Hand-over note, after the visit to a robotics club that runs stands at fairs

The club wants a wooden, box-headed robot organ grinder on wheels, to draw families to its stands at indoor fairs and exhibitions. It should talk with a moving mouth, turn its head, work the organ's crank, drive about, read visitors' cards and collect coins. With its sister clubs it will take 60 a year.

- Transport: upright in their cases, 800 high, 500 wide and 350 mm deep inside. One helper lifts it, so 8 kg at most.
- Movement: 0.15 to 0.25 m/s on level hall floors; head at least 25 degrees each way; crank at least 40 turns a minute.
- Hands: 100 N down on the crank's grip, the organ's top, the head or any cover of the drive, and 50 N back on the face, must break nothing. An attendant stands by.
- Children: no 5 mm finger may get where the drive could draw it in. Driven by the robot, crank and mouth may press with 40 N at most, at grip and lip.
- Cards: 85.6 x 54 x 0.8 mm, 13.56 MHz. About 40 stand ready for visitors to pick.
- Coins: 16 to 26 mm across, up to 2.4 mm thick; counted, 0.5 kg between emptyings, under the club's own padlock with a 5 mm shackle.
- Power: three hours away from a socket, and all day on their 19 V, 65 W laptop adapters (5.5 x 2.5 mm plug, centre positive).
- Repair: the club has hand tools, a pillar drill and a soldering iron. Motors, bearings and electronics must come out with those.

As an exhibit builder we have joinery, routing, laser cutting, sheet-metal work, welding, turning, milling, 3D printing, vacuum forming, resin casting, upholstery, spraying and electronics assembly, and suppliers for mouldings, castings, extrusions and plating.

## Design

**What hands do to a tall, light figure**

1. **Load cases.** The hands set the strength; cards and coins weigh under 1 kg. A hand loads the grip outside the wheel's middle, 178 mm from the centreline against 167. With 100 N on it and 35 N of the robot's own weight on the front axle, the near wheel carries (113 + 35) / 2 + 100 x 178 / 334 = 127 N without ballast. The 50 N on the face acts 629 mm above the floor and sizes the neck.

**Standing and driving**

2. **Two driven wheels in front, two castors behind.** The organ fills the space between the 120 mm wheels; battery and torso stand behind the axle. A third castor in front would resist forward tipping, but on a rigid frame any bump under it lifts a driven wheel. The lower stability that remains is a danger to children, attendant or not. Before release it needs removable outriggers, just clear of the floor, and low ballast carried apart, to hold it against 50 N from any side at eye height. They cost floor room and battery hours, must stand out in colour so that nobody trips, and are to be tested over carpet edges. Their reach and the ballast's mass are still to be worked out together: 50 N x 0.629 m = 31 N m takes 0.58 m from the centre of mass to the tipping edge with the robot's own 54 N, or 0.3 m with 105 N in all.

3. **A metal frame under a wooden shell.** The frame is 20 x 20 slotted aluminium profile. Each axle is an M8 bolt in a 20 mm thick aluminium block: 127 N x 45 mm = 5.7 N m, or 114 MPa in its shank. Bolted to the shell instead, it would put that moment into a 4 mm wall.

4. **Plywood walls, 4 mm on the body and 3 mm on the head.** Laser-cut tabs locate the panels for gluing, so 60 a year need no jigs. Body panels of 6 mm would weigh half as much again. With 100 N beside the coin can, the organ's lid sees 100 N x 71 x 165 / 236 / 143 mm³ = 35 MPa there, without counting the collar glued to it. The head's top, loaded in its middle, sees 100 x 194 / 4 / 201 = 24 MPa. Both need the face grain to run from side to side.

5. **Belts, two to one.** A 60 rpm gear motor on the axle would give 0.38 m/s, which is too fast. Pulleys of 24 and 48 teeth give 30 rpm, or 0.19 m/s. Carpet at a tenth of 6 kg, robot and coins together, takes 5.9 N x 0.06 m / 2 = 0.18 N m a wheel, and each kilogram of ballast 0.03 more; each drive gives 0.95 rated. The belt's 65 N hangs 28 mm outside the outer of two 6800 bearings 13 mm apart, and loads it with 65 x 41 / 13 = 205 N. The gearbox gives only torque.

6. **A guard inside each belt loop.** At stall a belt pulls 1.6 / 0.0382 = 42 N. The guard fills the loop, with the belt sunk 2 mm between cheeks. It leaves 1 mm beside the belt, 2 mm at the wheel's pulley and 2.5 mm at the motor's. A closed case would have to come off for each belt change; this guard stays on. Loose hair gets past it, so a closed case must go over belt and pulleys all the same before delivery; its gap at the turning wheel is to be tested with hair, and the room between it and the crank's passing hand with a test finger. How it closes at the wheel is still to be worked out, as only 1 mm is free between the guard's cheek and the tyre.

**Crank and arms**

7. **A crank that slips.** A rigid crank would pass 100 N x 0.03 m = 3 N m to gears that give way at 1.8. The steel crank is therefore pinched between fibre linings by disc springs and slips at 1.2 N m, or 40 N at the grip. Two 608 bearings carry the shaft. The arm passes the wall at 15 mm, so it doesn't shear fingers. The motor, limited to 0.85 N m, presses with 28 N.

8. **Hoses for arms.** Jointed arms would add pinch points at elbow and wrist. A strip-wound metal hose, 12 mm across, simply bends as the crank carries the hand round. It locks at a radius of 40 mm and is laid out for 43 or more. The left arm is fixed at both ends.

**Head**

9. **The servo turns the neck but doesn't carry it.** The face load puts 50 N x 0.243 m = 12 N m on the neck, far too much for a servo's shaft. Two 6805 bearings 33 mm apart take it, with up to 420 N each. The turned acetal tube sees 12 N m / 1277 mm³ = 9 MPa at its journal. Travel is 30 degrees each way, with hard stops at 34.

10. **A linkage for the jaw.** A second servo moves the tray-shaped jaw through 20 degrees by horn and rod. It stands in the head, so the jaw stays light. The lip presses with about 14 N.

**Cards and coins**

11. **A sloping chest and a tray.** The chest plate leans back 41 degrees, so that a card slides down it into a frosted PET pocket over the reader. The room is 43 mm deep, which leaves 11 mm of card to hold. The tray on the organ has 36 mm between its walls: 45 cards.

12. **Coin can.** The slot is 3.2 mm wide. A light beam counts the coins above a loose cup of about 140 cm³; if coins of 7.3 g/cm³ fill 55% of it, that is 0.56 kg. A hook and the club's padlock hold the lid, which carries no lead.

**Power and leads**

13. **Supply.** An 11.1 V, 5.2 Ah pack holds 58 Wh. From the adapter a 13.4 V, 3 A converter feeds the robot past the pack, which charges meanwhile. Motors turned by hand feed current back; a 10 ohm, 50 W resistor, bolted to a plate under the frame, takes it: 15² / 10 = 23 W.

14. **Leads.** One ten-core harness runs up the neck tube, with a loop for turning and a plug in the head. Plugs of the same kind on one board have the same pin-out.

**How the pieces are made**

- Panels: birch plywood, laser-cut; glue faces are masked when the rest is varnished.
- Housings, pulleys for the wheels, guards and fittings: printed PETG, with the bearing seats bored to size.
- Shafts: turned free-cutting steel. Crank: milled from flat bar.
- Corner and roof brackets: laser-cut and bent steel, zinc plated.
- Frame: sawn, drilled and tapped profile.
- Bought: gear motors with encoders, servos, scooter wheels, castors, belts, the motors' pulleys, bearings, hoses, battery, speaker and sensors.

**Order of assembly**

1. Screw up the frame; fit axle blocks, castors, resistor, floor with controller, and battery saddle.
2. Fit crank drive, power board, socket, fuses and switch to the right wall.
3. Join right wall, torso front, neck unit and left wall; screw on the organ's front.
4. Insert the wheel motors from outside through slots in the walls; fit guards, belts and wheels, and tension the belts.
5. Fit clutch, crank, hand and hoses. Hold the shaft by the hexagon socket in its tip and give the nut one turn from snug.
6. Fit the organ's lid, then the head; plug in the harness and close the head.
7. Fit chest, rear roof, coin cup, coin lid, battery and back.

For service, the organ's front, lid and back, both roofs, the face and the head's back come off with screws. A hole in the torso front reaches the neck coupling's screw.

**Check against the brief**

- Case: met; 714 high, about 424 over the arms, 291 deep.
- Mass: met without the ballast and the outriggers, on the estimate of 5.5 kg, and still 6.3 kg if it grows by 15%, which leaves 1.7 kg for the closed cases and the tyres' guards; to be weighed.
- Speed: met at the motors' rated 12 V, 0.19 m/s. The lower limit of 0.15 needs about 9.6 V, so it is missed on an almost empty pack: 0.19 x 9 / 12 = 0.14 m/s at 9 V. Either the controller must call for a recharge sooner, which costs running time, or the motors' pulleys must grow; the choice is to be tested with the ballast on.
- Head and crank: met; 30 degrees each way, 60 turns a minute at 12 V and about 45 at 9 V.
- Hand loads: missed, as 55 N on the lid's front edge or 8 N back on the face already tips it; strength to be tested. The guard's printed legs are among the tightest, at an estimated 12 MPa across their layers.
- Fingers at the drive: met at the belts, 2.5 mm at most with the guard centred and about 3.5 mm if it is knocked to the end of its play; missed where the driven tyres meet the floor, which stays open. A guard round each tyre's foot, less than 5 mm from tyre and floor, must close it before the first fair; how it runs on carpet is to be tested. Still to be worked out are a mounting so stiff that a finger can't lift it, and an inner wall that makes no new nip with the belt, which turns 3.5 mm beside the tyre. Loose hair can still enter the guards.
- Pressing force: met; 28 N at the grip, about 14 N at the lip.
- Cards: met, 45 in the tray for the 40 asked; the pocket takes their 85.6 mm in 90, over a 13.56 MHz reader.
- Coins: size and padlock met, with slots at least 30 mm long and 3.2 mm wide for coins of 26 x 2.4 mm, and 6 mm holes for the 5 mm shackle; the count and the 0.5 kg to be tried with mixed coins.
- Three hours: to be tested, again with the ballast; 58 Wh allows a mean of 19 W.
- All day on the adapter: to be tested; the converter gives 40 W. The robot then works where it stands, as the wheels aren't driven while the plug is in.
- Repair: met; motors, bearings and boards are held by screws or light press fits, and the card reader by tape.

**Weak spots**

- It tips easily. With the centre of mass an estimated 69 mm behind the axle, a forward push at eye height tips it at 54 N x 69 / 629 = 6 N. Backward it takes about 8 N with the castors swung forward. The 50 N on the face would throw it over.
- About 55 N on the lid's front edge also tips it.
- There is no brake, so it belongs on level floors.
- The model still lacks the outriggers, the ballast, the closed cases over belts and pulleys, and the guards round the tyres' feet.

design.py (build123d, millimetres) builds the pieces and their assembly, and ends with product, the parts list, where each made piece names the folder of its shop programs. Its other words: bodies: what moves as one, the first standing still; joins: how the copies of a body hold; joints: a tree, each at 0 in the pose drawn; loops: pins that close a linkage; couples: gears, screws, belts and cables; rolls: how it runs on the floor; cables: drawn only; order: each copy with the way it comes from, and how far; show: about six seconds of the product at work; along: threaded on before the wire is fixed; carries: the load of its use; yearly: how many are made in a year; spec: the ratings, loads, sizes and flows of such a product; drives: what moves each axis; tools: tool points with their payload. Part 1 of 5:

FILE: design.py
"""A plywood organ-grinder robot that talks, turns its head and its crank, drives, and collects coins."""

import math

from build123d import *


# Left and right are the robot's own: its left is +x, and it faces -y.

# Sheet and holes
PLY3, PLY4, PLY6, PLY9 = 3, 4, 6, 9
STEEL_T, BRACKET_T, BEND_R = 2, 3, 3
PLAY = 0.2  # of a tab in its notch
SHEET_PLAY, TAB_ROUND = 0.3, 1  # of a slot across the plywood's thickness, and the lead-in at a tab's corners
M3_HOLE, M4_HOLE, M5_HOLE = 3.4, 4.5, 5.5
M3_SINK = 6.8
PILOT, PLASTIC_PILOT = 1.6, 1.8  # for 2.2 mm tapping screws
WASHER_T = {"M3": 0.5, "M4": 0.8, "M5": 1}
INSERT_D = 5  # the hole for an M4 heat-set insert; the knurl that melts into its wall isn't drawn

# Base frame of slotted aluminium profile
RAIL, RAIL_Z = 20, 89
RAIL_SLOT, RAIL_LIP, RAIL_ROOM, RAIL_SLOT_DEPTH, RAIL_CORE = 6.2, 1.8, 11, 6.1, 4.2
RAIL_THREAD = 14
BODY_W, FRONT_Y = 244, -50
BACK_Y = 190
RAIL_X = (BODY_W - RAIL) / 2
CROSS_RAILS_Y = (FRONT_Y + RAIL / 2, BACK_Y - RAIL / 2)
SIDE_RAIL_L, CROSS_RAIL_L, MIDDLE_Y = BACK_Y - FRONT_Y, BODY_W - 2 * RAIL, (FRONT_Y + BACK_Y) / 2
FLOOR_Z, UNDER_Z = RAIL_Z + RAIL / 2, RAIL_Z - RAIL / 2
FLOOR_SCREWS = [(s * RAIL_X, y) for s in (1, -1) for y in (10, 130)]
FLOOR_TABS_Y, FLOOR_TAB, FLOOR_BRACKETS_Y = (-10, 70, 150), 30, (-10, 150)
FLOOR_VENT, FLOOR_VENT_PITCH, FLOOR_VENTS = 64, 9, ((15, 19), (108, 11))  # each row's y and its slots
FLOOR_TOP = FLOOR_Z + PLY4

# Wheels, axles and castors
WHEEL_D, WHEEL_W, WHEEL_X = 120, 24, 167
AXLE_Z = WHEEL_D / 2
WHEEL_HUB, WHEEL_WEB, WHEEL_RIM, WHEEL_CORE = 32, 6, 82, 90
WHEEL_HOLE, WHEEL_HOLES_R = 14, 26
BLOCK_L, BLOCK_H, BLOCK_SCREWS_Y = 40, 30, (-13, 13)
AXLE_HOLE, AXLE_SINK = 8.1, 9
SMALL_BEARING_D, BEARING_W, BEARING_GAP = 22, 7, 10  # 608
SPACER_D, SPACER_BORE, SPACER_L = 12, 8.2, WHEEL_X - WHEEL_W / 2 - BODY_W / 2
CASTOR_D, CASTOR_H, CASTOR_TRAIL, CASTOR_W, CASTOR_GAP = 50, 61, 19, 48, 15  # twin wheels
CASTOR_STEM, CASTOR_STEM_L, CASTOR_COLLAR, CASTOR_PIN_L = 8, 15, 3, 25.5
CASTOR_X, CASTOR_BLOCK_H, CASTOR_RECESS = RAIL_X - BLOCK_SCREWS_Y[1], UNDER_Z - CASTOR_H, (10, 7)

# Belt drives: HTD 5M, 450 long and 9 wide, 2 to 1
BELT_PITCH, BELT_W, BELT_TEETH, BELT_BACK, BELT_LAND, BELT_TOOTH = 5, 9, 90, 1.17, 0.57, 1.9
BELT_X, BELT_SLOPE, BELT_CENTRES = 147.5, 56, 133.64
WHEEL_TEETH, MOTOR_TEETH = 48, 24
GROOVE_W, GROOVE_DEPTH, PULLEY_FACE, PULLEY_FLANGE = 3.6, 2.2, 10, 1.5
MOTOR_PULLEY_D, WHEEL_PULLEY_H, PULLEY_HUB, PULLEY_HUB_L = 44, 13, 20, 8
PULLEY_BORE, PULLEY_FLAT = 8, 0.5
PULLEY_RIM, PULLEY_FLOOR = 3, 2.5  # round the pockets in the wheel's pulley, which face the wheel
WHEEL_PITCH_R, MOTOR_PITCH_R = (teeth * BELT_PITCH / math.tau for teeth in (WHEEL_TEETH, MOTOR_TEETH))
BELT_LEAN = math.asin((WHEEL_PITCH_R - MOTOR_PITCH_R) / BELT_CENTRES)
BELT_RUN = BELT_CENTRES * math.cos(BELT_LEAN)
PULLEY_MIDDLE = PULLEY_FLANGE + PULLEY_FACE / 2
PULLEY_X = BELT_X - PULLEY_MIDDLE
BELT_WAY = Vector(0, math.cos(math.radians(BELT_SLOPE)), math.sin(math.radians(BELT_SLOPE)))
DRIVE_Y, DRIVE_Z = BELT_CENTRES * BELT_WAY.Y, AXLE_Z + BELT_CENTRES * BELT_WAY.Z

# 37 mm gear motors and their plates
MOTOR_D, MOTOR_OFF, MOTOR_RING, MOTOR_GEARS, MOTOR_CAN = 37, 7, 31, 24, 30.8
MOTOR_SHAFT, MOTOR_FLAT, MOTOR_SHAFT_L, MOTOR_BOSS = 6, 5.5, 21, 12
MOTOR_PLATE, MOTOR_PLATE_T, MOTOR_BOLTS, MOTOR_SLIDE, MOTOR_WAY, MOTOR_WAY_OFF = (70, 46), 2, 56, 4, 40, 6
MOTOR_END, ENCODER_L, ENCODER_PLUG_Y, ENCODER_PLUG_L = -MOTOR_GEARS - MOTOR_CAN, 13, -MOTOR_OFF - 11, 9.5
MOTOR_SCREWS = [(MOTOR_RING / 2 * math.cos(math.radians(a)), MOTOR_RING / 2 * math.sin(math.radians(a)) - MOTOR_OFF) for a in (30, 150, 270)]

# Each belt's pulley runs on a shaft of its own, in two 6800 bearings between gearbox and plate; lengths run out from the gearbox
DRIVE_BEARING_BORE, DRIVE_BEARING_D, DRIVE_BEARING_W, DRIVE_SHOULDER = 10, 19, 5, 16
DRIVE_HOUSING_D, DRIVE_HOUSING_L, DRIVE_SEAT_Z, DRIVE_COLUMN, DRIVE_KEY_WAY = 27, 25, 7, 7, 7
DRIVE_X = BODY_W / 2 - DRIVE_HOUSING_L
PULLEY_SHAFT_L = PULLEY_X + 2 * PULLEY_MIDDLE - DRIVE_X - DRIVE_SEAT_Z
PULLEY_SHAFT_COLLAR, PULLEY_SHAFT_SCREW_Z = (12.6, 7.9), (DRIVE_HOUSING_L - DRIVE_SEAT_Z) / 2
PULLEY_SEAT_D, PULLEY_SEAT_Z = PULLEY_BORE - 0.01, PULLEY_X - PULLEY_HUB_L - DRIVE_X - DRIVE_SEAT_Z

# The nip guard in each belt's loop; lengths run from the axle toward the motor
GUARD_T, GUARD_GROOVE, GUARD_ROUND = 1.5, 11, 1
GUARD_LIP, GUARD_GIVE, GUARD_HORN = 2, 3.5, 7  # beyond the belt's back, under its teeth, and short of where it leaves the wheel's pulley
GUARD_WHEEL_R, GUARD_MOTOR_R = WHEEL_PITCH_R - BELT_LAND + 2, (MOTOR_PULLEY_D + MOTOR_SLIDE) / 2 + 0.5
GUARD_LEGS_X, GUARD_LEG_PITCH, GUARD_LEG_D, GUARD_FIN = 94, 28, 9, 26
GUARD_SPIGOT_D, GUARD_SPIGOT_L, GUARD_HOLE, GUARD_WASHER_T = 6, 3.5, 6.5, 0.8
GUARD_LEGS = [(GUARD_LEGS_X, s * GUARD_LEG_PITCH / 2) for s in (1, -1)]

# Organ and torso
INNER_W, WALL_X = BODY_W - 2 * PLY4, BODY_W / 2 - PLY4
BODY_FINGER, FIRST_FINGER_Z = 13, 119
FRONT_FINGERS, BACK_FINGERS = ([FIRST_FINGER_Z + 2 * BODY_FINGER * k for k in range(count)] for count in (7, 10))
LID_Z, LID_W, LID_FRONT_Y, LID_CORNER = 286, 260, -67, 9
LID_TOP = LID_Z + PLY4
TORSO_Y = 60
TORSO_FRONT_Z, TORSO_TABS_Z, TORSO_ARCH = (235, 393), (255, 299, 325, 351, 377), (200, 48)
TORSO_WINDOW, TORSO_WINDOWS_X, TORSO_WINDOWS_Z = (72, 26), 48, 370  # under the chest plate
BACK_TOP = 380  # warm air leaves between it and the roof
BRACKET_LEG, BRACKET_W, BRACKET_HOLE = 20, 8, 14
ROOF_BRACKET_LEG = 18  # the middle bracket ends clear of the turning neck
FRONT_BRACKET_Z, LID_BRACKET_Y = 113, -40
BACK_BRACKETS_Z = (132, 327)
CORNER_LEG, CORNER_L, CORNER_Z, CORNER_HOLE, CORNER_PITCH = 20, 46, 245, 11, 20
GRILLE_Z, GRILLE_MID_X, GRILLE_SHOULDER_Z, GRILLE_CROWN_Z = 129, 38, 178, 187
GRILLE_SIDE_X, GRILLE_PEAK_Z = (58, 98), 205
GRILLE_SLOT, GRILLE_PITCH, GRILLE_BOARD_W, GRILLE_BOARD_Z = 3, 6.4, 208, (120, 212)
SPEAKER_Z, SPEAKER_PITCH, SPEAKER_WAY, SPEAKER_RING, SPEAKER_FLANGE = 157, 63, 73, 82, 0.8
SONAR_Z, SONAR_PITCH, SONAR_CAN = 254, 26, 16
SONAR_HOLES = (41, 16.5)
POWER_Y, INLET_FUSE_Z, SOCKET_Z, FUSE_Z, SWITCH_Z, POWER_HOLE = 158, 182, 215, 248, 284, 12.2
VENTS_X, VENTS_Z = 78, 165

# Battery: six 18650 cells side by side, standing against the back
BATTERY, BATTERY_PLAY, BATTERY_PLUG, BATTERY_PLUG_X = (112, 20, 68), 0.4, (10, 5, 12), -40
BATTERY_Y = BACK_Y - PLY4 - BATTERY_PLAY - BATTERY[1] / 2
SADDLE_WALL, SADDLE_FOOT, SADDLE_SCREWS_X = 2.4, 4, 67

# Chest plate: the front slope of the torso's roof; lengths run up the slope from the eave
ROOF_W, ROOF_LEAN, EAVE_Y, EAVE_Z, RIDGE_Y = 300, 41, 12, 350, 120
ROOF_SIN, ROOF_COS = math.sin(math.radians(ROOF_LEAN)), math.cos(math.radians(ROOF_LEAN))
ROOF_APEX = (RIDGE_Y - EAVE_Y) / ROOF_SIN
ROOF_L = ROOF_APEX - PLY4 * ROOF_COS / ROOF_SIN - PLAY
ROOF_SCREWS_X = (-107, 0, 93)
ROOF_KNEE = (TORSO_Y - BRACKET_T - EAVE_Y - PLY4 * ROOF_COS) / ROOF_SIN
REAR_EAVE, REAR_BRACKET_L = 30, 85  # the rear slope starts further up, and ends over the castors
CAP_T, CAP_LEG, CAP_HOLE, CAP_PITCH, CAP_ROWS = 1, 17.5, 3.6, 20, (12.5, 7)
CAP_CORNER = ROOF_APEX + CAP_T * ROOF_COS / ROOF_SIN
CAP_SCREWS_X, CAP_HOLE_BREAK = 80, 0.2
POCKET_W, POCKET_H, POCKET_AT, POCKET_SCREWS = 118, 61, (-82, 65.5), (104, 20)
POCKET_T, POCKET_SKIN = 3, 2
CARD_ROOM, CARD_LEAD_IN = (90, 43), 4  # an ID-1 card, 85.6 x 54, stands 11 out of it
COVER_H, POCKET_RAMP = 55, 30
READER, READER_AT, READER_WAY, READER_WAY_Y = (60, 40), (-80, 69), (22, 10), 13
MIC_AT, MIC_D = (46, 80), 13

# Card tray
TRAY_X, TRAY_W, TRAY_FRONT_Y, TRAY_DEPTH, TRAY_LEAN = -69, 110, -65, 48, 27
TRAY_FRONT_H, TRAY_SCOOP_H, TRAY_BACK_H, TRAY_EAR, TRAY_TAB = 32, 21, 44, 6, 12
TRAY_SIN, TRAY_COS = math.sin(math.radians(TRAY_LEAN)), math.cos(math.radians(TRAY_LEAN))

# Coin box
COIN_X, COIN_Y, COIN_LID_D, COIN_FLAT, COIN_SLOT = 57, -5, 84, (52, 37), (3.2, 40)
CAN_D, CAN_WALL, CAN_TOP = 76, 1.5, 305
CAN_H, COLLAR_W, RING_SLOT, PLUG_SLOT = 80, 5, (4.5, 36), (5, 30)
HOOK_R, HOOK_STEM, HOOK_HEAD, HOOK_ROOM, HOOK_TOE, HOOK_HOLE = 27, 8, 15, 5, 4, 6
HASP_EYE, HASP_HOLE, HASP_R, HASP_Z, HASP_TONGUE = 12, 6, 52, 298, 16
BEAM_Z, GROMMET_HOLE, GROMMET_BORE, GROMMET_LIP, SENSOR_OUT = 272, 12, 8, 2, 7  # the light beam across the can
CUP_D, CUP_H, CUP_WALL, CUP_FLOOR, CUP_FLATS, COIN_FLOOR_HOLE = 72.2, 39, 1.2, 1.6, 68.4, 50
CUP_EYE, CUP_EYE_HOLE, CUP_EYE_T, CUP_EYE_Z, CUP_EYE_ANGLE, CUP_RIB = 26, 19, 4, 56, -45, 5

# Neck
NECK_Y, NECK_D = 90, 35
NECK_BORE, JOURNAL_D, NECK_BEARING_D, SPIGOT_D, SPIGOT_L = 16, 25, 37, 34, 47
NECK_HOLLOW, NECK_HOLLOW_L = 25, 165
NECK_TURN, NECK_STOP, STOP_R, STOP_ANGLE = 30, 34, 23, 30
NECK_SHELF_Z, NECK_SHELF_D, NECK_SHELF_TABS_Y, SHELF_TAB = 341, 64, (80, 110), 16
HOUSING_D, HOUSING_H, HOUSING_FLANGE, HOUSING_SCREWS = 46, 40, 6, (56, 28)
HOUSING_Z = NECK_SHELF_Z + PLY9
NECK_FOOT_Z, NECK_TOP_Z, NECK_SCREWS_Z, NECK_KEY_WAY = 327, 566, (333, 548), 9
NECK_SERVO_DROP = 50
NECK_SERVO_Z = NECK_SHELF_Z - WASHER_T["M3"] - NECK_SERVO_DROP
CLIP_Y, CLIP_D, CLIP_W, CLIP_T, CLIP_HOLE = 145, 6, 10, 1.2, 11
COUPLING_D, COUPLING_NOSE, COUPLING_WINDOW = 37, 28.6, (14, 311)
SOCKET_D, SOCKET_L, NECK_FLANGE, NECK_FLANGE_T, NECK_BOLTS = 43, 54, 62, 5, 48
SHELF_WAYS_X, SHELF_WINDOW, SHELF_WINDOWS_X = (READER_AT[0], MIC_AT[0] + 4), (62, 30), 75

# Standard servo: the ears' underside is z = 0, the output's axis is z
SERVO_L, SERVO_W, SERVO_MID, SERVO_UP, SERVO_DOWN, SERVO_EAR = 40.4, 20, -10.1, 10, 26.7, 2.5
SERVO_HOLES = [(SERVO_MID + u, v) for u in (-24.75, 24.75) for v in (-5, 5)]
NECK_HORN_R, JAW_HORN_R, HORN_W, HORN_HUB, HORN_Z, HORN_T = 20, 38, 7, 10, 13.6, 3

# Head: x across, y back from the face, z up from the upper lip
HEAD_W, HEAD_D, FINGER, HEAD_LEAN, HEAD_Z = 200, 140, 15.4, 7, 574
FACE_H, HEAD_WALL_X = 10 * FINGER, HEAD_W / 2 - PLY3
FINGERS_X = [(k - 2.5) * 2 * FINGER for k in range(6)]
FINGERS_Y = [(k - 1.5) * 2 * FINGER for k in range(4)]
FINGERS_Z = [(2 * k + 0.5) * FINGER for k in range(5)]
EYE, EYE_X, EYE_Z, NOSE_D, NOSE_Z = 32, 37.5, 69, 23, 34
FACE_BRACKETS_Z = (11, 135)
HEAD_BACK_BRACKETS_Z = (45, 135)
CARRIER_SCREWS = [(s * x, z) for x, z in ((54.5, 108), (44, 12)) for s in (1, -1)]
LAMP_PITCH, LAMP_NOTCH = 14.4, 4
LAMPS_X = [(k - 3.5) * LAMP_PITCH for k in range(8)]
LAMP_BOARD, LAMP_BOARD_Z, LAMP_HOLES_X = (112, 11), 3, (-2 * LAMP_PITCH, 2 * LAMP_PITCH)
LAMP_BOARD_CORNER = 1
STANDOFF_L, PCB_T, EYE_GAP, SENSOR_GAP, EYE_HOLES, NOSE_HOLES = 15, 1.6, 3, 10, 26, 28
CARRIER_Y = PLY3 + STANDOFF_L
HEAD_SHELF_Z, HEAD_SHELF_Y, HEAD_SHELF_TABS_Y = 22, 28, (78, 108)
HEAD_SHELF_WINDOWS = (((0, 121), (160, 18)), ((-62, 49), (52, 26)), ((50, 45), (30, 18)))  # for lightness
HEAD_SHELF_TOP = HEAD_SHELF_Z + PLY6
HAIR_Z, HAIR_HOLE, HAIR_D = 145, 5.8, 2.5
HAIR_Y = [15 + 11 * k for k in range(11)]
LOCKS = {"Short lock": ((9, 11, 160), (5, 8, 170), (4, 4, 150)),  # each strand: bow, flare at the tip, length
         "Middle lock": ((13, 21, 172), (9, 15, 182), (6, 9, 176)),
         "Long lock": ((16, 34, 150), (12, 25, 168), (8, 18, 180))}
HAIR_ORDER = (0, 0, 1, 0, 1, 2, 1, 2, 1, 2, 1)

# Jaw, as it lies when shut, in the head's coordinates
JAW_H, JAW_TOP, JAW_OPEN, JAW_TRAVEL, JAW_FINGER = 40, -3, 11, 20, 13
JAW_D, JAW_PIVOT, CHEEK_X, CHEEK_L, CHEEK_R = 124, (122, 8), 90.5, 44, 9
JAW_BOTTOM = JAW_TOP - JAW_H
JAW_SLOT_Y, JAW_SLOT_W = (58, 79), 39  # its front end meets the neck 2 degrees past the travel, as the jaw's stop
PIVOT_HOLE, BUSH_SEAT, SLEEVE_D, SLEEVE_L = 4.1, 7.9, 5.97, 6
LUG_PIN, LUG_L, JAW_TAB = (42, -26), 32, 20
ROD_X, ROD_D, ROD_BEND, ROD_LEG, ROD_THREAD = 82.5, 3, 4.5, 14.5, 7
JAW_SERVO_AT, JAW_SERVO_X = (88, 62), ROD_X - ROD_BEND - HORN_Z - HORN_T
LUG_X = ROD_X - ROD_BEND - PLY4
SERVO_STAND_Y, SERVO_STAND_TOP, SERVO_STAND_TABS_Y = (58, 108), 106, (69, 97)

# Arms and crank
HOSE_D, HOSE_BORE, HOSE_PITCH, HOSE_GROOVE, HOSE_SEAT = 12, 9.5, 3.2, 0.7, 12
FITTING_D, FITTING_L, FITTING_SCREWS = 32, 30, 22.6
EDGE_BREAK = 0.3
FERRULE_D, FERRULE_L, FERRULE_COLLAR, FERRULE_COLLAR_T, FERRULE_NECK = 14, 48, 16, 2, (11.5, 4)
SHOULDER_FITTING_L, SHOULDER_FERRULE_L = 13, 14
SHOULDER, LEFT_HAND = (100, 305), (-8, 248)
SHOULDER_X, LEFT_WRIST_X = BODY_W / 2 + SHOULDER_FERRULE_L, BODY_W / 2 + FERRULE_L
# The hoses follow Bezier curves. They lock at a radius of 40, and lie at 45 or more; the right one keeps 43 all round the crank's turn
LEFT_HOSE = [(SHOULDER_X, *SHOULDER), (192, *SHOULDER), (211, 88, 220), (250, 52, 254), (227, *LEFT_HAND), (LEFT_WRIST_X, *LEFT_HAND)]
CRANK_Y, CRANK_Z, CRANK_THROW, CRANK_ANGLE = 0, 210, 30, 32
# The crank's slipping clutch
CRANK_SPACER_L = 16  # it leaves a finger's room between the crank and the screw heads on the wall
CLUTCH_X, CLUTCH_D, LINING_T = WALL_X + CRANK_SPACER_L, 16, 1
DISC_SPRING_T, DISC_SPRING_FREE, DISC_SPRING_FITTED, SHIM_T = 0.6, 1.05, 0.75, 1
CRANK_X, CRANK_W, CRANK_T, CRANK_H = CLUTCH_X + STEEL_T + LINING_T, 16, 4, 10
CRANK_BORE, CRANK_SINK, CRANK_WAY = 8.02, 8.8, 16
BARREL_D, BARREL_L, BARREL_FLANGE, POST_D, POST_L = 32, 2 * BEARING_W + BEARING_GAP, 4, 12, 50
SHAFT_D, SHAFT_L, SHAFT_COLLAR, SHAFT_FLAT, SHAFT_THREAD, SHAFT_LEAD_IN, SHAFT_CENTRE = 7.99, 86, (12, 1), 1, 13, 0.8, 5
KEY_SOCKET, KEY_SOCKET_L, KEY_PILOT, KEY_PILOT_L = 4.05, 5, 4.1, 6.5  # for a 4 mm hexagon key
SLIP_D, SLIP_L, SLIP_BORE, SLIP_DEPTH, SLIP_SCREW_Z = 16, 20, MOTOR_SHAFT + 0.02, 15, 7  # the end that slips over the motor's shaft
SHAFT_X = WALL_X - BARREL_L - SHAFT_COLLAR[1] - SLIP_L
PIN_Y, PIN_Z = CRANK_Y - CRANK_THROW * math.cos(math.radians(CRANK_ANGLE)), CRANK_Z - CRANK_THROW * math.sin(math.radians(CRANK_ANGLE))
PIN_D, PIN_L, PIN_HEAD = 6, 40, 10  # ISO 7379 shoulder screw
GRIP_D, GRIP_NECK, GRIP_L, GRIP_ROUND, GRIP_BORE, GRIP_RECESS = 19, 14, 45, 3.5, 6.4, (11, 7)
GRIP_X, HAND_X = CRANK_X + CRANK_H + 1.6, 178
MORTISE = (4, 13.5, 14.8)
HAND_D, HAND_L, HAND_START, HAND_SCREW = 23, 32, 16, 23
PALM_W, PALM_EYE, PALM_L, PALM_T = 14, 10, 29, 3
WRIST = (-HAND_X, PIN_Y + HAND_START + HAND_L, PIN_Z)
RIGHT_HOSE = [(-SHOULDER_X, *SHOULDER), (-177, *SHOULDER), (-204, 126, 270), (-189, 129, 213), (-HAND_X, 70, PIN_Z), WRIST]

# Controller board, and the junction board in the head
BOARD, BOARD_HOLES, BOARD_Y, BOARD_CORNER = (120, 90), (110, 80), 108, 3
BOARD_Z, PLUG_H = FLOOR_TOP + STANDOFF_L, 7
PLUGS = {"power": (-53, 22), "right motor": (-53, -5), "crank motor": (-53, -24), "left motor": (53, -15), "neck servo": (53, 22),
         "speaker": (-38, -39), "range finder": (-20, -39), "coin receiver": (-2, -39), "coin sender": (12, -39), "microphone": (28, -39),
         "reader": (-40, 39), "head": (-22, 39), "clamp resistor": (43, 38.5)}
HEAD_BOARD, HEAD_BOARD_HOLES, HEAD_BOARD_AT = (44, 44), ((-18, 18), (18, -18)), (-56, 88)
HEAD_PLUGS = {"neck": (9, 5), "eyes": (-12, -17), "nose": (5, -17), "lamps": (-14, -8), "jaw servo": (9, 17)}
PLUG_SERIES = {"coin sender": "PH", "coin receiver": "PH", "reader": "PH", "nose": "PH", "microphone": "ZH"}
PLUG_PITCH = {"XH": 2.5, "PH": 2, "ZH": 1.5}

# Power board on the right wall, and the clamp's resistor on a plate under the left rail
POWER_BOARD, POWER_BOARD_HOLES, POWER_BOARD_AT = (76, 64), (68, 56), (106, 244)
POWER_PLUGS, POWER_PITCH = {"inlet": (31.5, -16), "pack": (31.5, -3), "out": (31.5, 14)}, 3.96
RESISTOR, RESISTOR_HOLES, RESISTOR_EAR, RESISTOR_EAR_T, RESISTOR_PINS = (14.2, 49, 14.8), (21.4, 39.7), 7, 2.5, 70
RESISTOR_AT, HEAT_PLATE, HEAT_PLATE_T, HEAT_PLATE_SCREWS = (84, 100), (51, 66), 2, 44
RESISTOR_WAYS, RESISTOR_WAY = 92, 6

UP, DOWN = (Align.CENTER, Align.CENTER, Align.MIN), (Align.CENTER, Align.CENTER, Align.MAX)
FOOT = (Align.CENTER, Align.MIN)
FLIP = Rot(180, 0, 0)
X, Y, Z = Vector(1, 0, 0), Vector(0, 1, 0), Vector(0, 0, 1)
SIDES = (1, -1)


def at(origin, axis=Z, across=None):
    """A place whose z points along axis, and whose x points across."""
    return Plane(origin=origin, x_dir=across, z_dir=axis).location


def grid(width, height):
    return [(u * width / 2, v * height / 2) for u in SIDES for v in SIDES]


def roof_under(y):
    """Height of the roof's underside."""
    return EAVE_Z + (RIDGE_Y - abs(y - RIDGE_Y) - EAVE_Y) * ROOF_COS / ROOF_SIN - PLY4 / ROOF_SIN


# Where the panels and units lie. A panel is drawn flat, with its outer face on top.
FLOOR = at((0, 0, FLOOR_TOP), -Z, -X)
FRONT = at((0, FRONT_Y + PLY4, 0), -Y, X)
BACK = at((0, BACK_Y - PLY4, 0), Y, -X)
TORSO = at((0, TORSO_Y + PLY4, 0), -Y, X)
CHEST = at((0, EAVE_Y, EAVE_Z), (0, -ROOF_COS, ROOF_SIN), X) * Pos(0, 0, -PLY4)
REAR_ROOF = Pos(0, 2 * RIDGE_Y, 0) * Rot(0, 0, 180) * CHEST
NECK = Pos(0, NECK_Y, 0)
NECK_SERVO = at((0, NECK_Y, NECK_SERVO_Z), Z, -Y)
HEAD_SEAT = Location((0, NECK_Y, HEAD_Z), (-HEAD_LEAN, 0, 0))
HEAD = HEAD_SEAT * Pos(0, -HEAD_D / 2, -HEAD_SHELF_Z)
FACE = HEAD * at((0, PLY3, 0), -Y, X)
CARRIER = HEAD * at((0, CARRIER_Y + PLY6, 0), -Y, X)
JAW_SWING = Pos(0, *JAW_PIVOT) * Rot(JAW_OPEN, 0, 0) * Pos(0, -JAW_PIVOT[0], -JAW_PIVOT[1])
JAW = HEAD * JAW_SWING
JAW_SERVO = HEAD * at((JAW_SERVO_X, *JAW_SERVO_AT), X, -Z)
ROD_TOP = Vector(ROD_X, JAW_SERVO_AT[0] - JAW_HORN_R, JAW_SERVO_AT[1])
ROD_FOOT = (JAW_SWING * Pos(ROD_X, *LUG_PIN)).position
ROD_L = (ROD_TOP - ROD_FOOT).length
ROD = HEAD * at(ROD_FOOT, ROD_TOP - ROD_FOOT, X)
TRAY = Pos(TRAY_X, TRAY_FRONT_Y, LID_TOP)
COIN = Pos(COIN_X, COIN_Y, 0)
DRIVE_MOTORS = [at((s * DRIVE_X, DRIVE_Y, DRIVE_Z), s * X, (-BELT_WAY).cross(s * X)) for s in SIDES]
GUARDS = [at((s * BODY_W / 2, 0, AXLE_Z), s * X, BELT_WAY) for s in SIDES]
CRANK_HOUSING = at((-WALL_X, CRANK_Y, CRANK_Z), X, -Z)
CRANK_MOTOR = at((POST_L + MOTOR_PLATE_T - WALL_X, CRANK_Y, CRANK_Z), -X, Z)
CRANK = at((-CRANK_X, CRANK_Y, CRANK_Z), -X, (0, PIN_Y - CRANK_Y, PIN_Z - CRANK_Z))
CASTORS = [at((s * CASTOR_X, CROSS_RAILS_Y[1], CASTOR_H), Z, Y) for s in SIDES]
PACK = Pos(0, BATTERY_Y, FLOOR_TOP)
SPEAKER = FRONT * Pos(0, SPEAKER_Z, -PLY3 - PLY9 - SPEAKER_FLANGE)
SONAR = FRONT * Pos(0, SONAR_Z, -PLY6)
CONTROLLER = Pos(0, BOARD_Y, BOARD_Z)
JUNCTION = HEAD * Pos(*HEAD_BOARD_AT, HEAD_SHELF_TOP + EYE_GAP)
INLET_FUSE, SOCKET, FUSE, SWITCH = (at((-BODY_W / 2, POWER_Y, z), -X, Y) for z in (INLET_FUSE_Z, SOCKET_Z, FUSE_Z, SWITCH_Z))
SUPPLY = at((STANDOFF_L - WALL_X, *POWER_BOARD_AT), X, Y)
CLAMP = Pos(*RESISTOR_AT, UNDER_Z)


# ---------------------------------------------------------------- base frame

def rail_section():
    """20 x 20 profile with four 6 mm T-slots."""
    lip, floor = RAIL / 2 - RAIL_LIP, RAIL / 2 - RAIL_SLOT_DEPTH
    half = [(RAIL / 2, RAIL_SLOT / 2), (lip, RAIL_SLOT / 2), (lip, RAIL_ROOM / 2), (lip - 1.5, RAIL_ROOM / 2), (floor, 2.7)]
    with BuildSketch() as section:
        RectangleRounded(RAIL, RAIL, 1.5)
        with PolarLocations(0, 4):
            Polygon(*half, *[(u, -v) for u, v in reversed(half)], align=None, mode=Mode.SUBTRACT)
        Circle(RAIL_CORE / 2, mode=Mode.SUBTRACT)
    return section.sketch


def make_cross_rail():
    with BuildPart() as rail:
        extrude(rail_section(), amount=CROSS_RAIL_L / 2, both=True)
        with Locations(*[at((0, 0, s * CROSS_RAIL_L / 2), s * Z) for s in SIDES]):
            Hole(5 / 2, RAIL_THREAD)
    return rail.part


def make_side_rail():
    """It runs through, and its sawn ends lie open at the frame's corners; their edges are broken by tumbling."""
    with BuildPart() as rail:
        extrude(rail_section(), amount=SIDE_RAIL_L / 2, both=True)
        with Locations(*[at((RAIL / 2, 0, y - MIDDLE_Y), X) for y in CROSS_RAILS_Y]):
            Hole(M5_HOLE / 2)
    return rail.part


def make_axle_block():
    with BuildPart() as block:
        with Locations((0, 0, UNDER_Z - AXLE_Z)):
            Box(RAIL, BLOCK_L, BLOCK_H, align=DOWN)
        with Locations(*[(0, y, 0) for y in BLOCK_SCREWS_Y]):
            Hole(M5_HOLE / 2)
        with Locations(*[at((s * RAIL / 2, 0, 0), s * X) for s in SIDES]):
            CounterSinkHole(AXLE_HOLE / 2, AXLE_SINK / 2, counter_sink_angle=90)
    return block.part


def make_axle_spacer():
    with BuildPart() as spacer:
        Cylinder(SPACER_D / 2, SPACER_L, align=UP)
        chamfer(spacer.edges().filter_by(GeomType.CIRCLE), EDGE_BREAK)
        Hole(SPACER_BORE / 2)
    return spacer.part


def make_castor_block():
    """It bridges a rear corner of the frame. Its screws lie sunk, so that a thin 13 mm spanner turns the castor's stem home."""
    with BuildPart() as block:
        Box(RAIL, BLOCK_L, CASTOR_BLOCK_H, align=UP)
        Hole(CASTOR_STEM / 2)
        with Locations(*[Pos(0, y, 0) * FLIP for y in BLOCK_SCREWS_Y]):
            CounterBoreHole(M5_HOLE / 2, CASTOR_RECESS[0] / 2, CASTOR_RECESS[1])
    return block.part


HEAT_PLATE_HOLES = [(RAIL_X - RESISTOR_AT[0], s * HEAT_PLATE_SCREWS / 2) for s in SIDES]


def make_heat_plate():
    """It leads the heat of the clamp's resistor into the frame, outside the plywood."""
    with BuildPart() as plate:
        with BuildSketch():
            with Locations((BODY_W / 2 - 2 - RESISTOR_AT[0], 0)):
                RectangleRounded(*HEAT_PLATE, 4, align=(Align.MAX, Align.CENTER))
            with Locations(*HEAT_PLATE_HOLES):
                Circle(M5_HOLE / 2, mode=Mode.SUBTRACT)
            with Locations(*grid(*RESISTOR_HOLES)[::3]):
                Circle(M3_HOLE / 2, mode=Mode.SUBTRACT)
        extrude(amount=HEAT_PLATE_T)
    return plate.part


def make_battery_saddle():
    """The pack slides in from behind, and the back shuts it in."""
    width, depth, height = BATTERY[0] + 2 * BATTERY_PLAY, BATTERY[1] + BATTERY_PLAY + PLAY, BATTERY[2] + BATTERY_PLAY
    rear = Plane.XZ.offset(-BATTERY[1] / 2 - PLAY)
    with BuildPart() as saddle:
        with BuildSketch(rear) as outline:
            Rectangle(width + 2 * SADDLE_WALL, height + SADDLE_WALL, align=FOOT)
            fillet(outline.vertices().group_by(Axis.Y)[-1], SADDLE_WALL)
            Rectangle(2 * SADDLE_SCREWS_X + 14, SADDLE_FOOT, align=FOOT)
            with Locations((0, 8)):
                RectangleRounded(width - 16, height - 16, 6, align=FOOT, mode=Mode.SUBTRACT)
        extrude(amount=depth + SADDLE_WALL)
        with BuildSketch(rear):
            Rectangle(width, height, align=FOOT)
            with Locations((BATTERY_PLUG_X, height)):
                Rectangle(BATTERY_PLUG[0] + 4, 2 * SADDLE_WALL + 2)
        extrude(amount=depth, mode=Mode.SUBTRACT)
        with Locations(*[(s * SADDLE_SCREWS_X, CROSS_RAILS_Y[1] - BATTERY_Y) for s in SIDES]):
            Hole(M5_HOLE / 2)
    return saddle.part


def pulley_section(teeth):
    """HTD 5M teeth, with a groove on +x."""
    tip = teeth * BELT_PITCH / math.tau - BELT_LAND
    with BuildSketch() as section:
        Circle(tip)
        with PolarLocations(tip, teeth):
            SlotOverall(2 * GROOVE_DEPTH, GROOVE_W, mode=Mode.SUBTRACT)
    return section.sketch


def make_wheel_pulley():
    """It is centred on the wheel's hub, and drives it by three pegs through the web. It has no flange, so that it slides into the belt,
    which the motor's pulley guides."""
    web, tip = WHEEL_X - WHEEL_WEB / 2 - PULLEY_X, WHEEL_PITCH_R - BELT_LAND
    with BuildPart() as pulley:
        extrude(pulley_section(WHEEL_TEETH), amount=WHEEL_PULLEY_H)
        with BuildSketch(Plane.XZ):  # the teeth's lead-in
            Polygon((tip - 0.6, 0), (tip + 0.6, 0), (tip + 0.6, 1.2), align=None)
        revolve(axis=Axis.Z, mode=Mode.SUBTRACT)
        with Locations((0, 0, PULLEY_FLOOR)):  # for lightness; the hub and the pegs' feet part it into three pockets
            Cylinder(tip - GROOVE_DEPTH - PULLEY_RIM, WHEEL_PULLEY_H, align=UP, mode=Mode.SUBTRACT)
        Cylinder(WHEEL_HUB / 2 + 3, web - 3, align=UP)
        with PolarLocations(WHEEL_HOLES_R, 3):
            Cylinder(WHEEL_HOLE / 2 + 2, web, align=UP)
            Cylinder((WHEEL_HOLE - 0.3) / 2, web + WHEEL_WEB, align=UP)
        chamfer(pulley.edges().group_by(Axis.Z)[-1], 0.5)
        with Locations((0, 0, web + WHEEL_WEB)):
            with PolarLocations(WHEEL_HOLES_R, 3):
                Hole(3.3 / 2, 18)
        with Locations((0, 0, web - 3)):
            CounterSinkHole((WHEEL_HUB + 0.4) / 2, WHEEL_HUB / 2 + 0.7, counter_sink_angle=90)
    return pulley.part


def make_motor_plate():
    """Its slots let the motor slide, to tighten a belt or to line up with the crank's shaft. On a wheel drive it holds the outer bearing in."""
    with BuildPart() as plate:
        with BuildSketch():
            with Locations((0, -MOTOR_OFF)):
                RectangleRounded(*MOTOR_PLATE, 6)
                with GridLocations(MOTOR_BOLTS, 0, 2, 1):
                    SlotCenterToCenter(MOTOR_SLIDE, M4_HOLE, rotation=90, mode=Mode.SUBTRACT)
            Circle(DRIVE_SHOULDER / 2, mode=Mode.SUBTRACT)
            with Locations(*MOTOR_SCREWS):
                Circle(M3_HOLE / 2, mode=Mode.SUBTRACT)
        extrude(amount=MOTOR_PLATE_T)
    return plate.part


def make_drive_housing():
    """Its two bearings take the belt's pull, and the gearbox gives only torque. The hole in its side lets a key at the shaft's set screw."""
    with BuildPart() as housing:
        with BuildSketch():
            Circle(DRIVE_HOUSING_D / 2)
            Rectangle(DRIVE_COLUMN, MOTOR_OFF + MOTOR_RING / 2, align=(Align.CENTER, Align.MAX))
            with Locations(*MOTOR_SCREWS):
                Circle(DRIVE_COLUMN / 2)
                Circle(M3_HOLE / 2, mode=Mode.SUBTRACT)
        extrude(amount=DRIVE_HOUSING_L)
        Hole(DRIVE_SHOULDER / 2)
        with Locations((0, 0, DRIVE_HOUSING_L)):
            CounterSinkHole(DRIVE_BEARING_D / 2, DRIVE_BEARING_D / 2 + 0.4, DRIVE_HOUSING_L - DRIVE_SEAT_Z, counter_sink_angle=90)
        with Locations(at((0, DRIVE_HOUSING_D / 2, DRIVE_SEAT_Z + PULLEY_SHAFT_SCREW_Z), Y)):
            Hole(DRIVE_KEY_WAY / 2, DRIVE_HOUSING_D / 2)
    return housing.part


PULLEY_FLAT_Z = PULLEY_SEAT_Z + 1


def make_pulley_shaft():
    """It slips over the motor's shaft, and its collar stands between the bearings' inner rings; the pulley's set screw bears on its flat."""
    journal, collar, seat = DRIVE_BEARING_BORE / 2, PULLEY_SHAFT_COLLAR[0] / 2, PULLEY_SEAT_D / 2
    low, high = DRIVE_BEARING_W, DRIVE_BEARING_W + PULLEY_SHAFT_COLLAR[1]
    with BuildPart() as shaft:
        with BuildSketch(Plane.XZ):
            Polygon((0, 0), (journal - EDGE_BREAK, 0), (journal, EDGE_BREAK), (journal, low), (collar, low), (collar, high), (journal, high),
                    (journal, PULLEY_SEAT_Z - EDGE_BREAK), (journal - EDGE_BREAK, PULLEY_SEAT_Z), (seat, PULLEY_SEAT_Z),
                    (seat, PULLEY_SHAFT_L - EDGE_BREAK), (seat - EDGE_BREAK, PULLEY_SHAFT_L), (0, PULLEY_SHAFT_L), align=None)
        revolve(axis=Axis.Z)
        with Locations(FLIP):
            CounterSinkHole(SLIP_BORE / 2, SLIP_BORE / 2 + 0.4, SLIP_DEPTH, counter_sink_angle=90)
        with Locations(at((0, collar, PULLEY_SHAFT_SCREW_Z), Y)):
            Hole(4 / 2, collar)
        with Locations((0, seat, PULLEY_FLAT_Z)):
            Box(PULLEY_BORE, 2 * PULLEY_FLAT, PULLEY_SHAFT_L, align=UP, mode=Mode.SUBTRACT)
    return shaft.part


def guard_section(out):
    """The room between the two pulleys, as far as out beyond the pitch line of each strand."""
    strand = [belt_point(s, out) for s in (GUARD_HORN, BELT_RUN)]
    with BuildSketch() as section:
        Polygon(*[(u, -v) for u, v in strand], *reversed(strand), align=None)
        Circle(GUARD_WHEEL_R, mode=Mode.SUBTRACT)
        with Locations((BELT_CENTRES, 0)):
            Circle(GUARD_MOTOR_R, mode=Mode.SUBTRACT)
        fillet(section.vertices(), GUARD_ROUND)
    return section.sketch


def make_belt_guard():
    """It fills the belt's loop from pulley to pulley, and each strand runs sunk between its cheeks, so that a finger can neither reach a nip
    nor lift the belt. It stands on two legs; z = 0 is the wall's outer face."""
    middle = BELT_X - BODY_W / 2
    inner, outer = middle - GUARD_GROOVE / 2, middle + GUARD_GROOVE / 2
    cheek, core = guard_section(BELT_BACK + GUARD_LIP), guard_section(-BELT_LAND - BELT_TOOTH - GUARD_GIVE)
    with BuildPart() as guard:
        with BuildSketch(Plane.XY.offset(inner - GUARD_T), Plane.XY.offset(outer)):
            add(cheek)
        extrude(amount=GUARD_T)
        chamfer(guard.faces().sort_by(Axis.Z)[-1].edges(), EDGE_BREAK)
        with BuildSketch(Plane.XY.offset(inner)):
            add(core)
        extrude(amount=GUARD_GROOVE)
        with BuildSketch():  # the core's flanks go on to the wall as fins
            add(core)
            with Locations((GUARD_LEGS_X, 0)):
                Rectangle(GUARD_FIN, 2 * GUARD_WHEEL_R, mode=Mode.INTERSECT)
        extrude(amount=inner)
        with BuildSketch():
            add(core)
            offset(amount=-GUARD_T, kind=Kind.INTERSECTION)
        extrude(amount=outer, mode=Mode.SUBTRACT)
        with Locations((GUARD_LEGS_X, 0, inner - GUARD_T)):
            Box(GUARD_T, GUARD_LEG_PITCH, GUARD_T + GUARD_GROOVE, align=UP)
        with Locations(*GUARD_LEGS):
            Cylinder(GUARD_LEG_D / 2, outer, align=UP)
            Cylinder(GUARD_SPIGOT_D / 2, GUARD_SPIGOT_L, align=DOWN)
        chamfer(guard.edges().group_by(Axis.Z)[0], 0.5)
        with Locations(*[Pos(u, v, -GUARD_SPIGOT_L) * FLIP for u, v in GUARD_LEGS]):
            Hole(2.3 / 2, 14)
    return guard.part


# ---------------------------------------------------------------- bent brackets

def angle_section(leg, angle, thickness, radius):
    """A bent strip in the xz plane: the outer faces meet at the origin, and one leg lies along +x."""
    turn, outer = math.radians(angle), radius + thickness
    centre = Vector(outer * math.tan(turn / 2), outer)
    along = Vector(-math.cos(turn), math.sin(turn))
    rim = lambda r, a: centre - Vector(math.sin(a), math.cos(a)) * r
    with BuildSketch(Plane.XZ) as section:
        with BuildLine():
            Polyline(rim(outer, 0), (leg, 0), (leg, thickness), rim(radius, 0))
            ThreePointArc(rim(radius, 0), rim(radius, turn / 2), rim(radius, turn))
            Polyline(rim(radius, turn), along * leg + rim(radius, turn) - rim(outer, turn), along * leg, rim(outer, turn))
            ThreePointArc(rim(outer, turn), rim(outer, turn / 2), rim(outer, 0))
        make_face()
    return section.sketch


def on_legs(first, second, angle):
    """Places on the outer faces of an angle, z outward; each is given as (from the corner, along the bend)."""
    turned = Rot(0, angle - 180, 0)
    return [Pos(u, v, 0) * FLIP for u, v in first] + [turned * Pos(u, v, 0) for u, v in second]


BRACKET_HOLES = on_legs([(BRACKET_HOLE, 0)], [(BRACKET_HOLE, 0)], 90)
ROOF_BRACKET_HOLES = on_legs([(BRACKET_HOLE, 0)], [(BRACKET_HOLE, 0)], ROOF_LEAN)
CORNER_FRONT, CORNER_SIDE = [(CORNER_HOLE, s * CORNER_PITCH / 2) for s in SIDES], [(CORNER_HOLE + 1, 0)]
CAP_ANGLE = 180 - 2 * ROOF_LEAN
CAP_HOLES = [(u, (k - (count - 1) / 2) * CAP_PITCH) for u, count in zip(CAP_ROWS, (15, 14)) for k in range(count)]


def make_corner_bracket():
    with BuildPart() as bracket:
        extrude(angle_section(BRACKET_LEG, 90, BRACKET_T, BEND_R), amount=BRACKET_W / 2, both=True)
        with Locations(*BRACKET_HOLES):
            Hole(3 / 2, BRACKET_T)
    return bracket.part


def make_roof_bracket():
    with BuildPart() as bracket:
        extrude(angle_section(ROOF_BRACKET_LEG, ROOF_LEAN, BRACKET_T, BEND_R), amount=BRACKET_W / 2, both=True)
        with Locations(*ROOF_BRACKET_HOLES):
            Hole(3 / 2, BRACKET_T)
    return bracket.part


def make_corner_plate():
    with BuildPart() as plate:
        extrude(angle_section(CORNER_LEG, 90, CAP_T, CAP_T), amount=CORNER_L / 2, both=True)
        with Locations(*on_legs(CORNER_FRONT, CORNER_SIDE, 90)):
            Hole(M4_HOLE / 2, CAP_T)
    return plate.part

def make_shoulder_strip():
    """The perforated cap on the ridge: it is bolted to the rear roof, and laps over the chest plate. Its outer edges and the holes' rims are broken."""
    with BuildPart() as strip:
        extrude(angle_section(CAP_LEG, CAP_ANGLE, CAP_T, CAP_T), amount=ROOF_W / 2, both=True)
        outside = strip.faces().filter_by(lambda face: face.normal_at().dot(Vector(ROOF_COS, 0, ROOF_SIN)) < -0.5)
        chamfer(strip.edges().filter_by(lambda edge: sum(edge in face.edges() for face in outside) == 1), EDGE_BREAK)
        with Locations(*on_legs(CAP_HOLES, CAP_HOLES, CAP_ANGLE)):
            CounterSinkHole(CAP_HOLE / 2, CAP_HOLE / 2 + CAP_HOLE_BREAK, CAP_T, 90)
    return strip.part


# ---------------------------------------------------------------- organ and torso

def make_floor():
    with BuildPart() as floor:
        with BuildSketch():
            with Locations((0, MIDDLE_Y)):
                Rectangle(INNER_W, BACK_Y - FRONT_Y - 2 * PLY4)
            with Locations(*[(0, y) for y in FLOOR_TABS_Y]):
                RectangleRounded(BODY_W, FLOOR_TAB - PLAY, TAB_ROUND)
            for y, count in FLOOR_VENTS:  # cool air comes in here for the motors and boards
                with Locations((0, y)):
                    with GridLocations(FLOOR_VENT_PITCH, 0, count, 1):
                        SlotOverall(FLOOR_VENT, PLY4, rotation=90, mode=Mode.SUBTRACT)
        extrude(amount=PLY4)
        with Locations(*FLOOR_SCREWS, *[(s * SADDLE_SCREWS_X, CROSS_RAILS_Y[1]) for s in SIDES]):
            Hole(M5_HOLE / 2)
        with Locations(*[(s * (WALL_X - BRACKET_HOLE), y, PLY4) for s in SIDES for y in FLOOR_BRACKETS_Y]):
            CounterSinkHole(M3_HOLE / 2, M3_SINK / 2, counter_sink_angle=90)
        with Locations(*[(x, BOARD_Y + y) for x, y in grid(*BOARD_HOLES)]):
            Hole(M3_HOLE / 2)
        with Locations(*[(-RESISTOR_AT[0], RESISTOR_AT[1] + s * RESISTOR_WAYS / 2) for s in SIDES]):  # the floor is drawn from below
            Hole(RESISTOR_WAY / 2)
    return floor.part


def on_wall(place, u=0, v=0):
    """Where a point of a unit falls on a side wall, as (y, z)."""
    point = (place * Pos(u, v, 0)).position
    return point.Y, point.Z


def side_sketch(motor, fittings):
    """A side wall: the organ's in front, the gabled torso's behind."""
    front, back = FRONT_Y + PLY4, BACK_Y - PLY4
    with BuildSketch() as side:
        Polygon((front, FLOOR_Z), (back, FLOOR_Z), (back, roof_under(back)), (RIDGE_Y, roof_under(RIDGE_Y)),
                (TORSO_Y, roof_under(TORSO_Y)), (TORSO_Y, LID_Z), (front, LID_Z), align=None)
        with Locations(*[(front, z) for z in FRONT_FINGERS], *[(back, z) for z in BACK_FINGERS]):
            Rectangle(2 * PLY4, BODY_FINGER - PLAY)
        with Locations((FRONT_Y, CORNER_Z)):  # room for the corner plate's bend
            Rectangle(2 * CAP_T, CORNER_L, mode=Mode.SUBTRACT)
        with Locations(*[(y, FLOOR_Z) for y in FLOOR_TABS_Y]):
            Rectangle(FLOOR_TAB, 2 * (PLY4 + SHEET_PLAY), mode=Mode.SUBTRACT)
        with Locations(*[(TORSO_Y + PLY4 / 2, z) for z in TORSO_TABS_Z]):
            Rectangle(PLY4 + SHEET_PLAY, BODY_FINGER, mode=Mode.SUBTRACT)
        with Locations(*[(y, NECK_SHELF_Z + PLY9 / 2) for y in NECK_SHELF_TABS_Y]):
            Rectangle(SHELF_TAB, PLY9 + SHEET_PLAY, mode=Mode.SUBTRACT)
        with Locations(on_wall(motor, 0, -MOTOR_WAY_OFF)):
            SlotCenterToCenter(MOTOR_SLIDE, MOTOR_WAY, rotation=BELT_SLOPE, mode=Mode.SUBTRACT)
        with Locations(*[on_wall(motor, s * MOTOR_BOLTS / 2, -MOTOR_OFF) for s in SIDES], (FRONT_Y - CAP_T + CORNER_SIDE[0][0], CORNER_Z)):
            Circle(M4_HOLE / 2, mode=Mode.SUBTRACT)
        with Locations(*[on_wall(GUARDS[0], u, v) for u, v in GUARD_LEGS]):
            Circle(GUARD_HOLE / 2, mode=Mode.SUBTRACT)
        with Locations((front + BRACKET_HOLE, FRONT_BRACKET_Z), (LID_BRACKET_Y, LID_Z - BRACKET_HOLE),
                       *[(back - BRACKET_HOLE, z) for z in BACK_BRACKETS_Z], *[(y, FLOOR_TOP + BRACKET_HOLE) for y in FLOOR_BRACKETS_Y],
                       on_wall(REAR_ROOF * Pos(0, REAR_BRACKET_L, -BRACKET_HOLE)),
                       *[(y, z + s * FITTING_SCREWS / 2) for y, z in fittings for s in SIDES]):
            Circle(M3_HOLE / 2, mode=Mode.SUBTRACT)
    return side.sketch


def make_left_side():
    with BuildPart() as side:
        extrude(side_sketch(DRIVE_MOTORS[0], (SHOULDER, LEFT_HAND)), amount=PLY4, dir=Z)
    return side.part


def make_right_side():
    with BuildPart() as side:
        extrude(side_sketch(DRIVE_MOTORS[1], (SHOULDER,)), amount=PLY4, dir=Z)
        with Locations((CRANK_Y, CRANK_Z)):
            Hole(CRANK_WAY / 2)
        with Locations(*[on_wall(CRANK_HOUSING, s * MOTOR_BOLTS / 2, -MOTOR_OFF) for s in SIDES]):
            Hole(M4_HOLE / 2)
        with Locations(*[on_wall(place) for place in (INLET_FUSE, SOCKET, FUSE, SWITCH)]):
            Hole(POWER_HOLE / 2)
        with Locations(*[on_wall(SUPPLY, u, v) for u, v in grid(*POWER_BOARD_HOLES)]):
            Hole(M3_HOLE / 2)
    return side.part


def grille_fields():
    """The organ's three windows: an arched one between two that sweep up."""
    inner, outer = GRILLE_SIDE_X
    with BuildSketch() as fields:
        with BuildLine():
            Polyline((-GRILLE_MID_X, GRILLE_SHOULDER_Z), (-GRILLE_MID_X, GRILLE_Z), (GRILLE_MID_X, GRILLE_Z), (GRILLE_MID_X, GRILLE_SHOULDER_Z))
            ThreePointArc((GRILLE_MID_X, GRILLE_SHOULDER_Z), (0, GRILLE_CROWN_Z), (-GRILLE_MID_X, GRILLE_SHOULDER_Z))
        make_face()
        with BuildLine():
            Polyline((inner, GRILLE_SHOULDER_Z), (inner, GRILLE_Z), (outer, GRILLE_Z), (outer, GRILLE_PEAK_Z))
            sweep_up = RadiusArc((inner, GRILLE_SHOULDER_Z), (inner + 22, GRILLE_SHOULDER_Z + 14), -34)
            TangentArc(sweep_up @ 1, (outer, GRILLE_PEAK_Z), tangent=sweep_up % 1)
        make_face()
        mirror(about=Plane.YZ)
    return fields.sketch


def make_organ_front():
    with BuildPart() as front:
        with BuildSketch():
            with Locations((0, FLOOR_Z)):
                Rectangle(BODY_W, LID_Z - FLOOR_Z, align=FOOT)
            with Locations(*[(s * BODY_W / 2, z) for s in SIDES for z in FRONT_FINGERS]):
                Rectangle(2 * PLY4, BODY_FINGER, mode=Mode.SUBTRACT)
            with Locations(*[(s * BODY_W / 2, CORNER_Z) for s in SIDES]):  # room for the corner plates' bends
                Rectangle(2 * CAP_T, CORNER_L, mode=Mode.SUBTRACT)
            add(grille_fields(), mode=Mode.SUBTRACT)
            with Locations(*[(s * SONAR_PITCH / 2, SONAR_Z) for s in SIDES]):
                Circle((SONAR_CAN + 0.4) / 2, mode=Mode.SUBTRACT)
            with Locations(*[(s * (BODY_W / 2 + CAP_T - u), CORNER_Z + v) for s in SIDES for u, v in CORNER_FRONT]):
                Circle(M4_HOLE / 2, mode=Mode.SUBTRACT)
        extrude(amount=PLY4)
        with Locations(*[(s * (WALL_X - BRACKET_HOLE), FRONT_BRACKET_Z, PLY4) for s in SIDES]):
            CounterSinkHole(M3_HOLE / 2, M3_SINK / 2, counter_sink_angle=90)
    return front.part


def make_grille_board():
    """The speaker's baffle, glued behind the three windows."""
    middle = [(k - 5.5) * GRILLE_PITCH for k in range(12)]
    flank = [s * (sum(GRILLE_SIDE_X) / 2 + (k - 2.5) * GRILLE_PITCH) for s in SIDES for k in range(6)]
    rise = (GRILLE_PEAK_Z - GRILLE_SHOULDER_Z) / (GRILLE_SIDE_X[1] - GRILLE_SIDE_X[0])
    tops = [GRILLE_CROWN_Z - (GRILLE_CROWN_Z - GRILLE_SHOULDER_Z) * (x / GRILLE_MID_X) ** 2 for x in middle]
    tops += [GRILLE_SHOULDER_Z + rise * (abs(x) - GRILLE_SIDE_X[0]) for x in flank]
    with BuildPart() as board:
        with BuildSketch():
            with Locations((0, GRILLE_BOARD_Z[0])):
                RectangleRounded(GRILLE_BOARD_W, GRILLE_BOARD_Z[1] - GRILLE_BOARD_Z[0], 2, align=FOOT)
            for x, top in zip(middle + flank, tops):
                with Locations((x, (GRILLE_Z + 2 + top) / 2)):
                    SlotOverall(top - GRILLE_Z - 4, GRILLE_SLOT, rotation=90, mode=Mode.SUBTRACT)
        extrude(amount=PLY3)
    return board.part


def make_speaker_ring():
    """It gives the cone room, and closes the gap round it."""
    with BuildPart() as ring:
        with BuildSketch():
            RectangleRounded(SPEAKER_RING, SPEAKER_RING, 6)
            Circle(SPEAKER_WAY / 2, mode=Mode.SUBTRACT)
        extrude(amount=PLY9)
        with Locations(*grid(SPEAKER_PITCH, SPEAKER_PITCH)):
            Hole(2 / 2)
    return ring.part


def make_range_finder_pad():
    with BuildPart() as pad:
        with BuildSketch():
            RectangleRounded(56, 30, 3)
            with GridLocations(SONAR_PITCH, 0, 2, 1):
                Circle((SONAR_CAN + 0.6) / 2, mode=Mode.SUBTRACT)
            with Locations(*grid(*SONAR_HOLES)[::3]):
                Circle(PLASTIC_PILOT / 2, mode=Mode.SUBTRACT)
        extrude(amount=PLY6)
    return pad.part


def make_back():
    with BuildPart() as back:  # it comes off for service
        with BuildSketch():
            with Locations((0, FLOOR_Z)):
                Rectangle(BODY_W, BACK_TOP - FLOOR_Z, align=FOOT)
            with Locations(*[(s * BODY_W / 2, z) for s in SIDES for z in BACK_FINGERS]):
                Rectangle(2 * PLY4, BODY_FINGER, mode=Mode.SUBTRACT)
            with Locations(*[(s * VENTS_X, VENTS_Z) for s in SIDES]):  # vents beside the battery
                with GridLocations(10, 0, 4, 1):
                    SlotOverall(50, PLY4, rotation=90, mode=Mode.SUBTRACT)
        extrude(amount=PLY4)
        with Locations(*[(s * (WALL_X - BRACKET_HOLE), z, PLY4) for s in SIDES for z in BACK_BRACKETS_Z]):
            CounterSinkHole(M3_HOLE / 2, M3_SINK / 2, counter_sink_angle=90)
    return back.part


def make_torso_front():
    low, high = TORSO_FRONT_Z
    with BuildPart() as front:
        with BuildSketch():
            with Locations((0, low)):
                Rectangle(INNER_W, high - low, align=FOOT)
            with Locations(*[(0, z) for z in TORSO_TABS_Z]):
                RectangleRounded(BODY_W, BODY_FINGER - PLAY, TAB_ROUND)
            with Locations((0, low)):  # the leads' way to the organ
                RectangleRounded(TORSO_ARCH[0], 2 * TORSO_ARCH[1], 20, mode=Mode.SUBTRACT)
            with Locations((0, NECK_SCREWS_Z[0])):  # a driver reaches the neck coupling's screw through it, and the screw comes out by it
                Circle(NECK_KEY_WAY / 2, mode=Mode.SUBTRACT)
            with Locations(*[(s * TORSO_WINDOWS_X, TORSO_WINDOWS_Z) for s in SIDES]):
                RectangleRounded(*TORSO_WINDOW, 8, mode=Mode.SUBTRACT)
            with Locations(*[(x, roof_under(TORSO_Y - BRACKET_T) - BRACKET_HOLE) for x in ROOF_SCREWS_X]):
                Circle(M3_HOLE / 2, mode=Mode.SUBTRACT)
        extrude(amount=PLY4)
    return front.part


def make_organ_lid():
    with BuildPart() as lid:
        with BuildSketch() as plan:
            with Locations((0, LID_FRONT_Y)):
                Rectangle(LID_W, TORSO_Y - LID_FRONT_Y, align=FOOT)
            fillet(plan.vertices().group_by(Axis.Y)[0], LID_CORNER)
            with Locations((COIN_X, COIN_Y)):
                Circle((CAN_D + PLAY) / 2, mode=Mode.SUBTRACT)
                with Locations((HASP_R, -STEEL_T - 0.5)):
                    Rectangle(HASP_EYE + PLAY, STEEL_T + 1, mode=Mode.SUBTRACT)
        extrude(amount=PLY4)
        with Locations((WALL_X - BRACKET_HOLE, LID_BRACKET_Y, PLY4)):
            CounterSinkHole(M3_HOLE / 2, M3_SINK / 2, counter_sink_angle=90)
        with Locations((BRACKET_HOLE - WALL_X, LID_BRACKET_Y)):
            Hole(M3_HOLE / 2)
    return lid.part
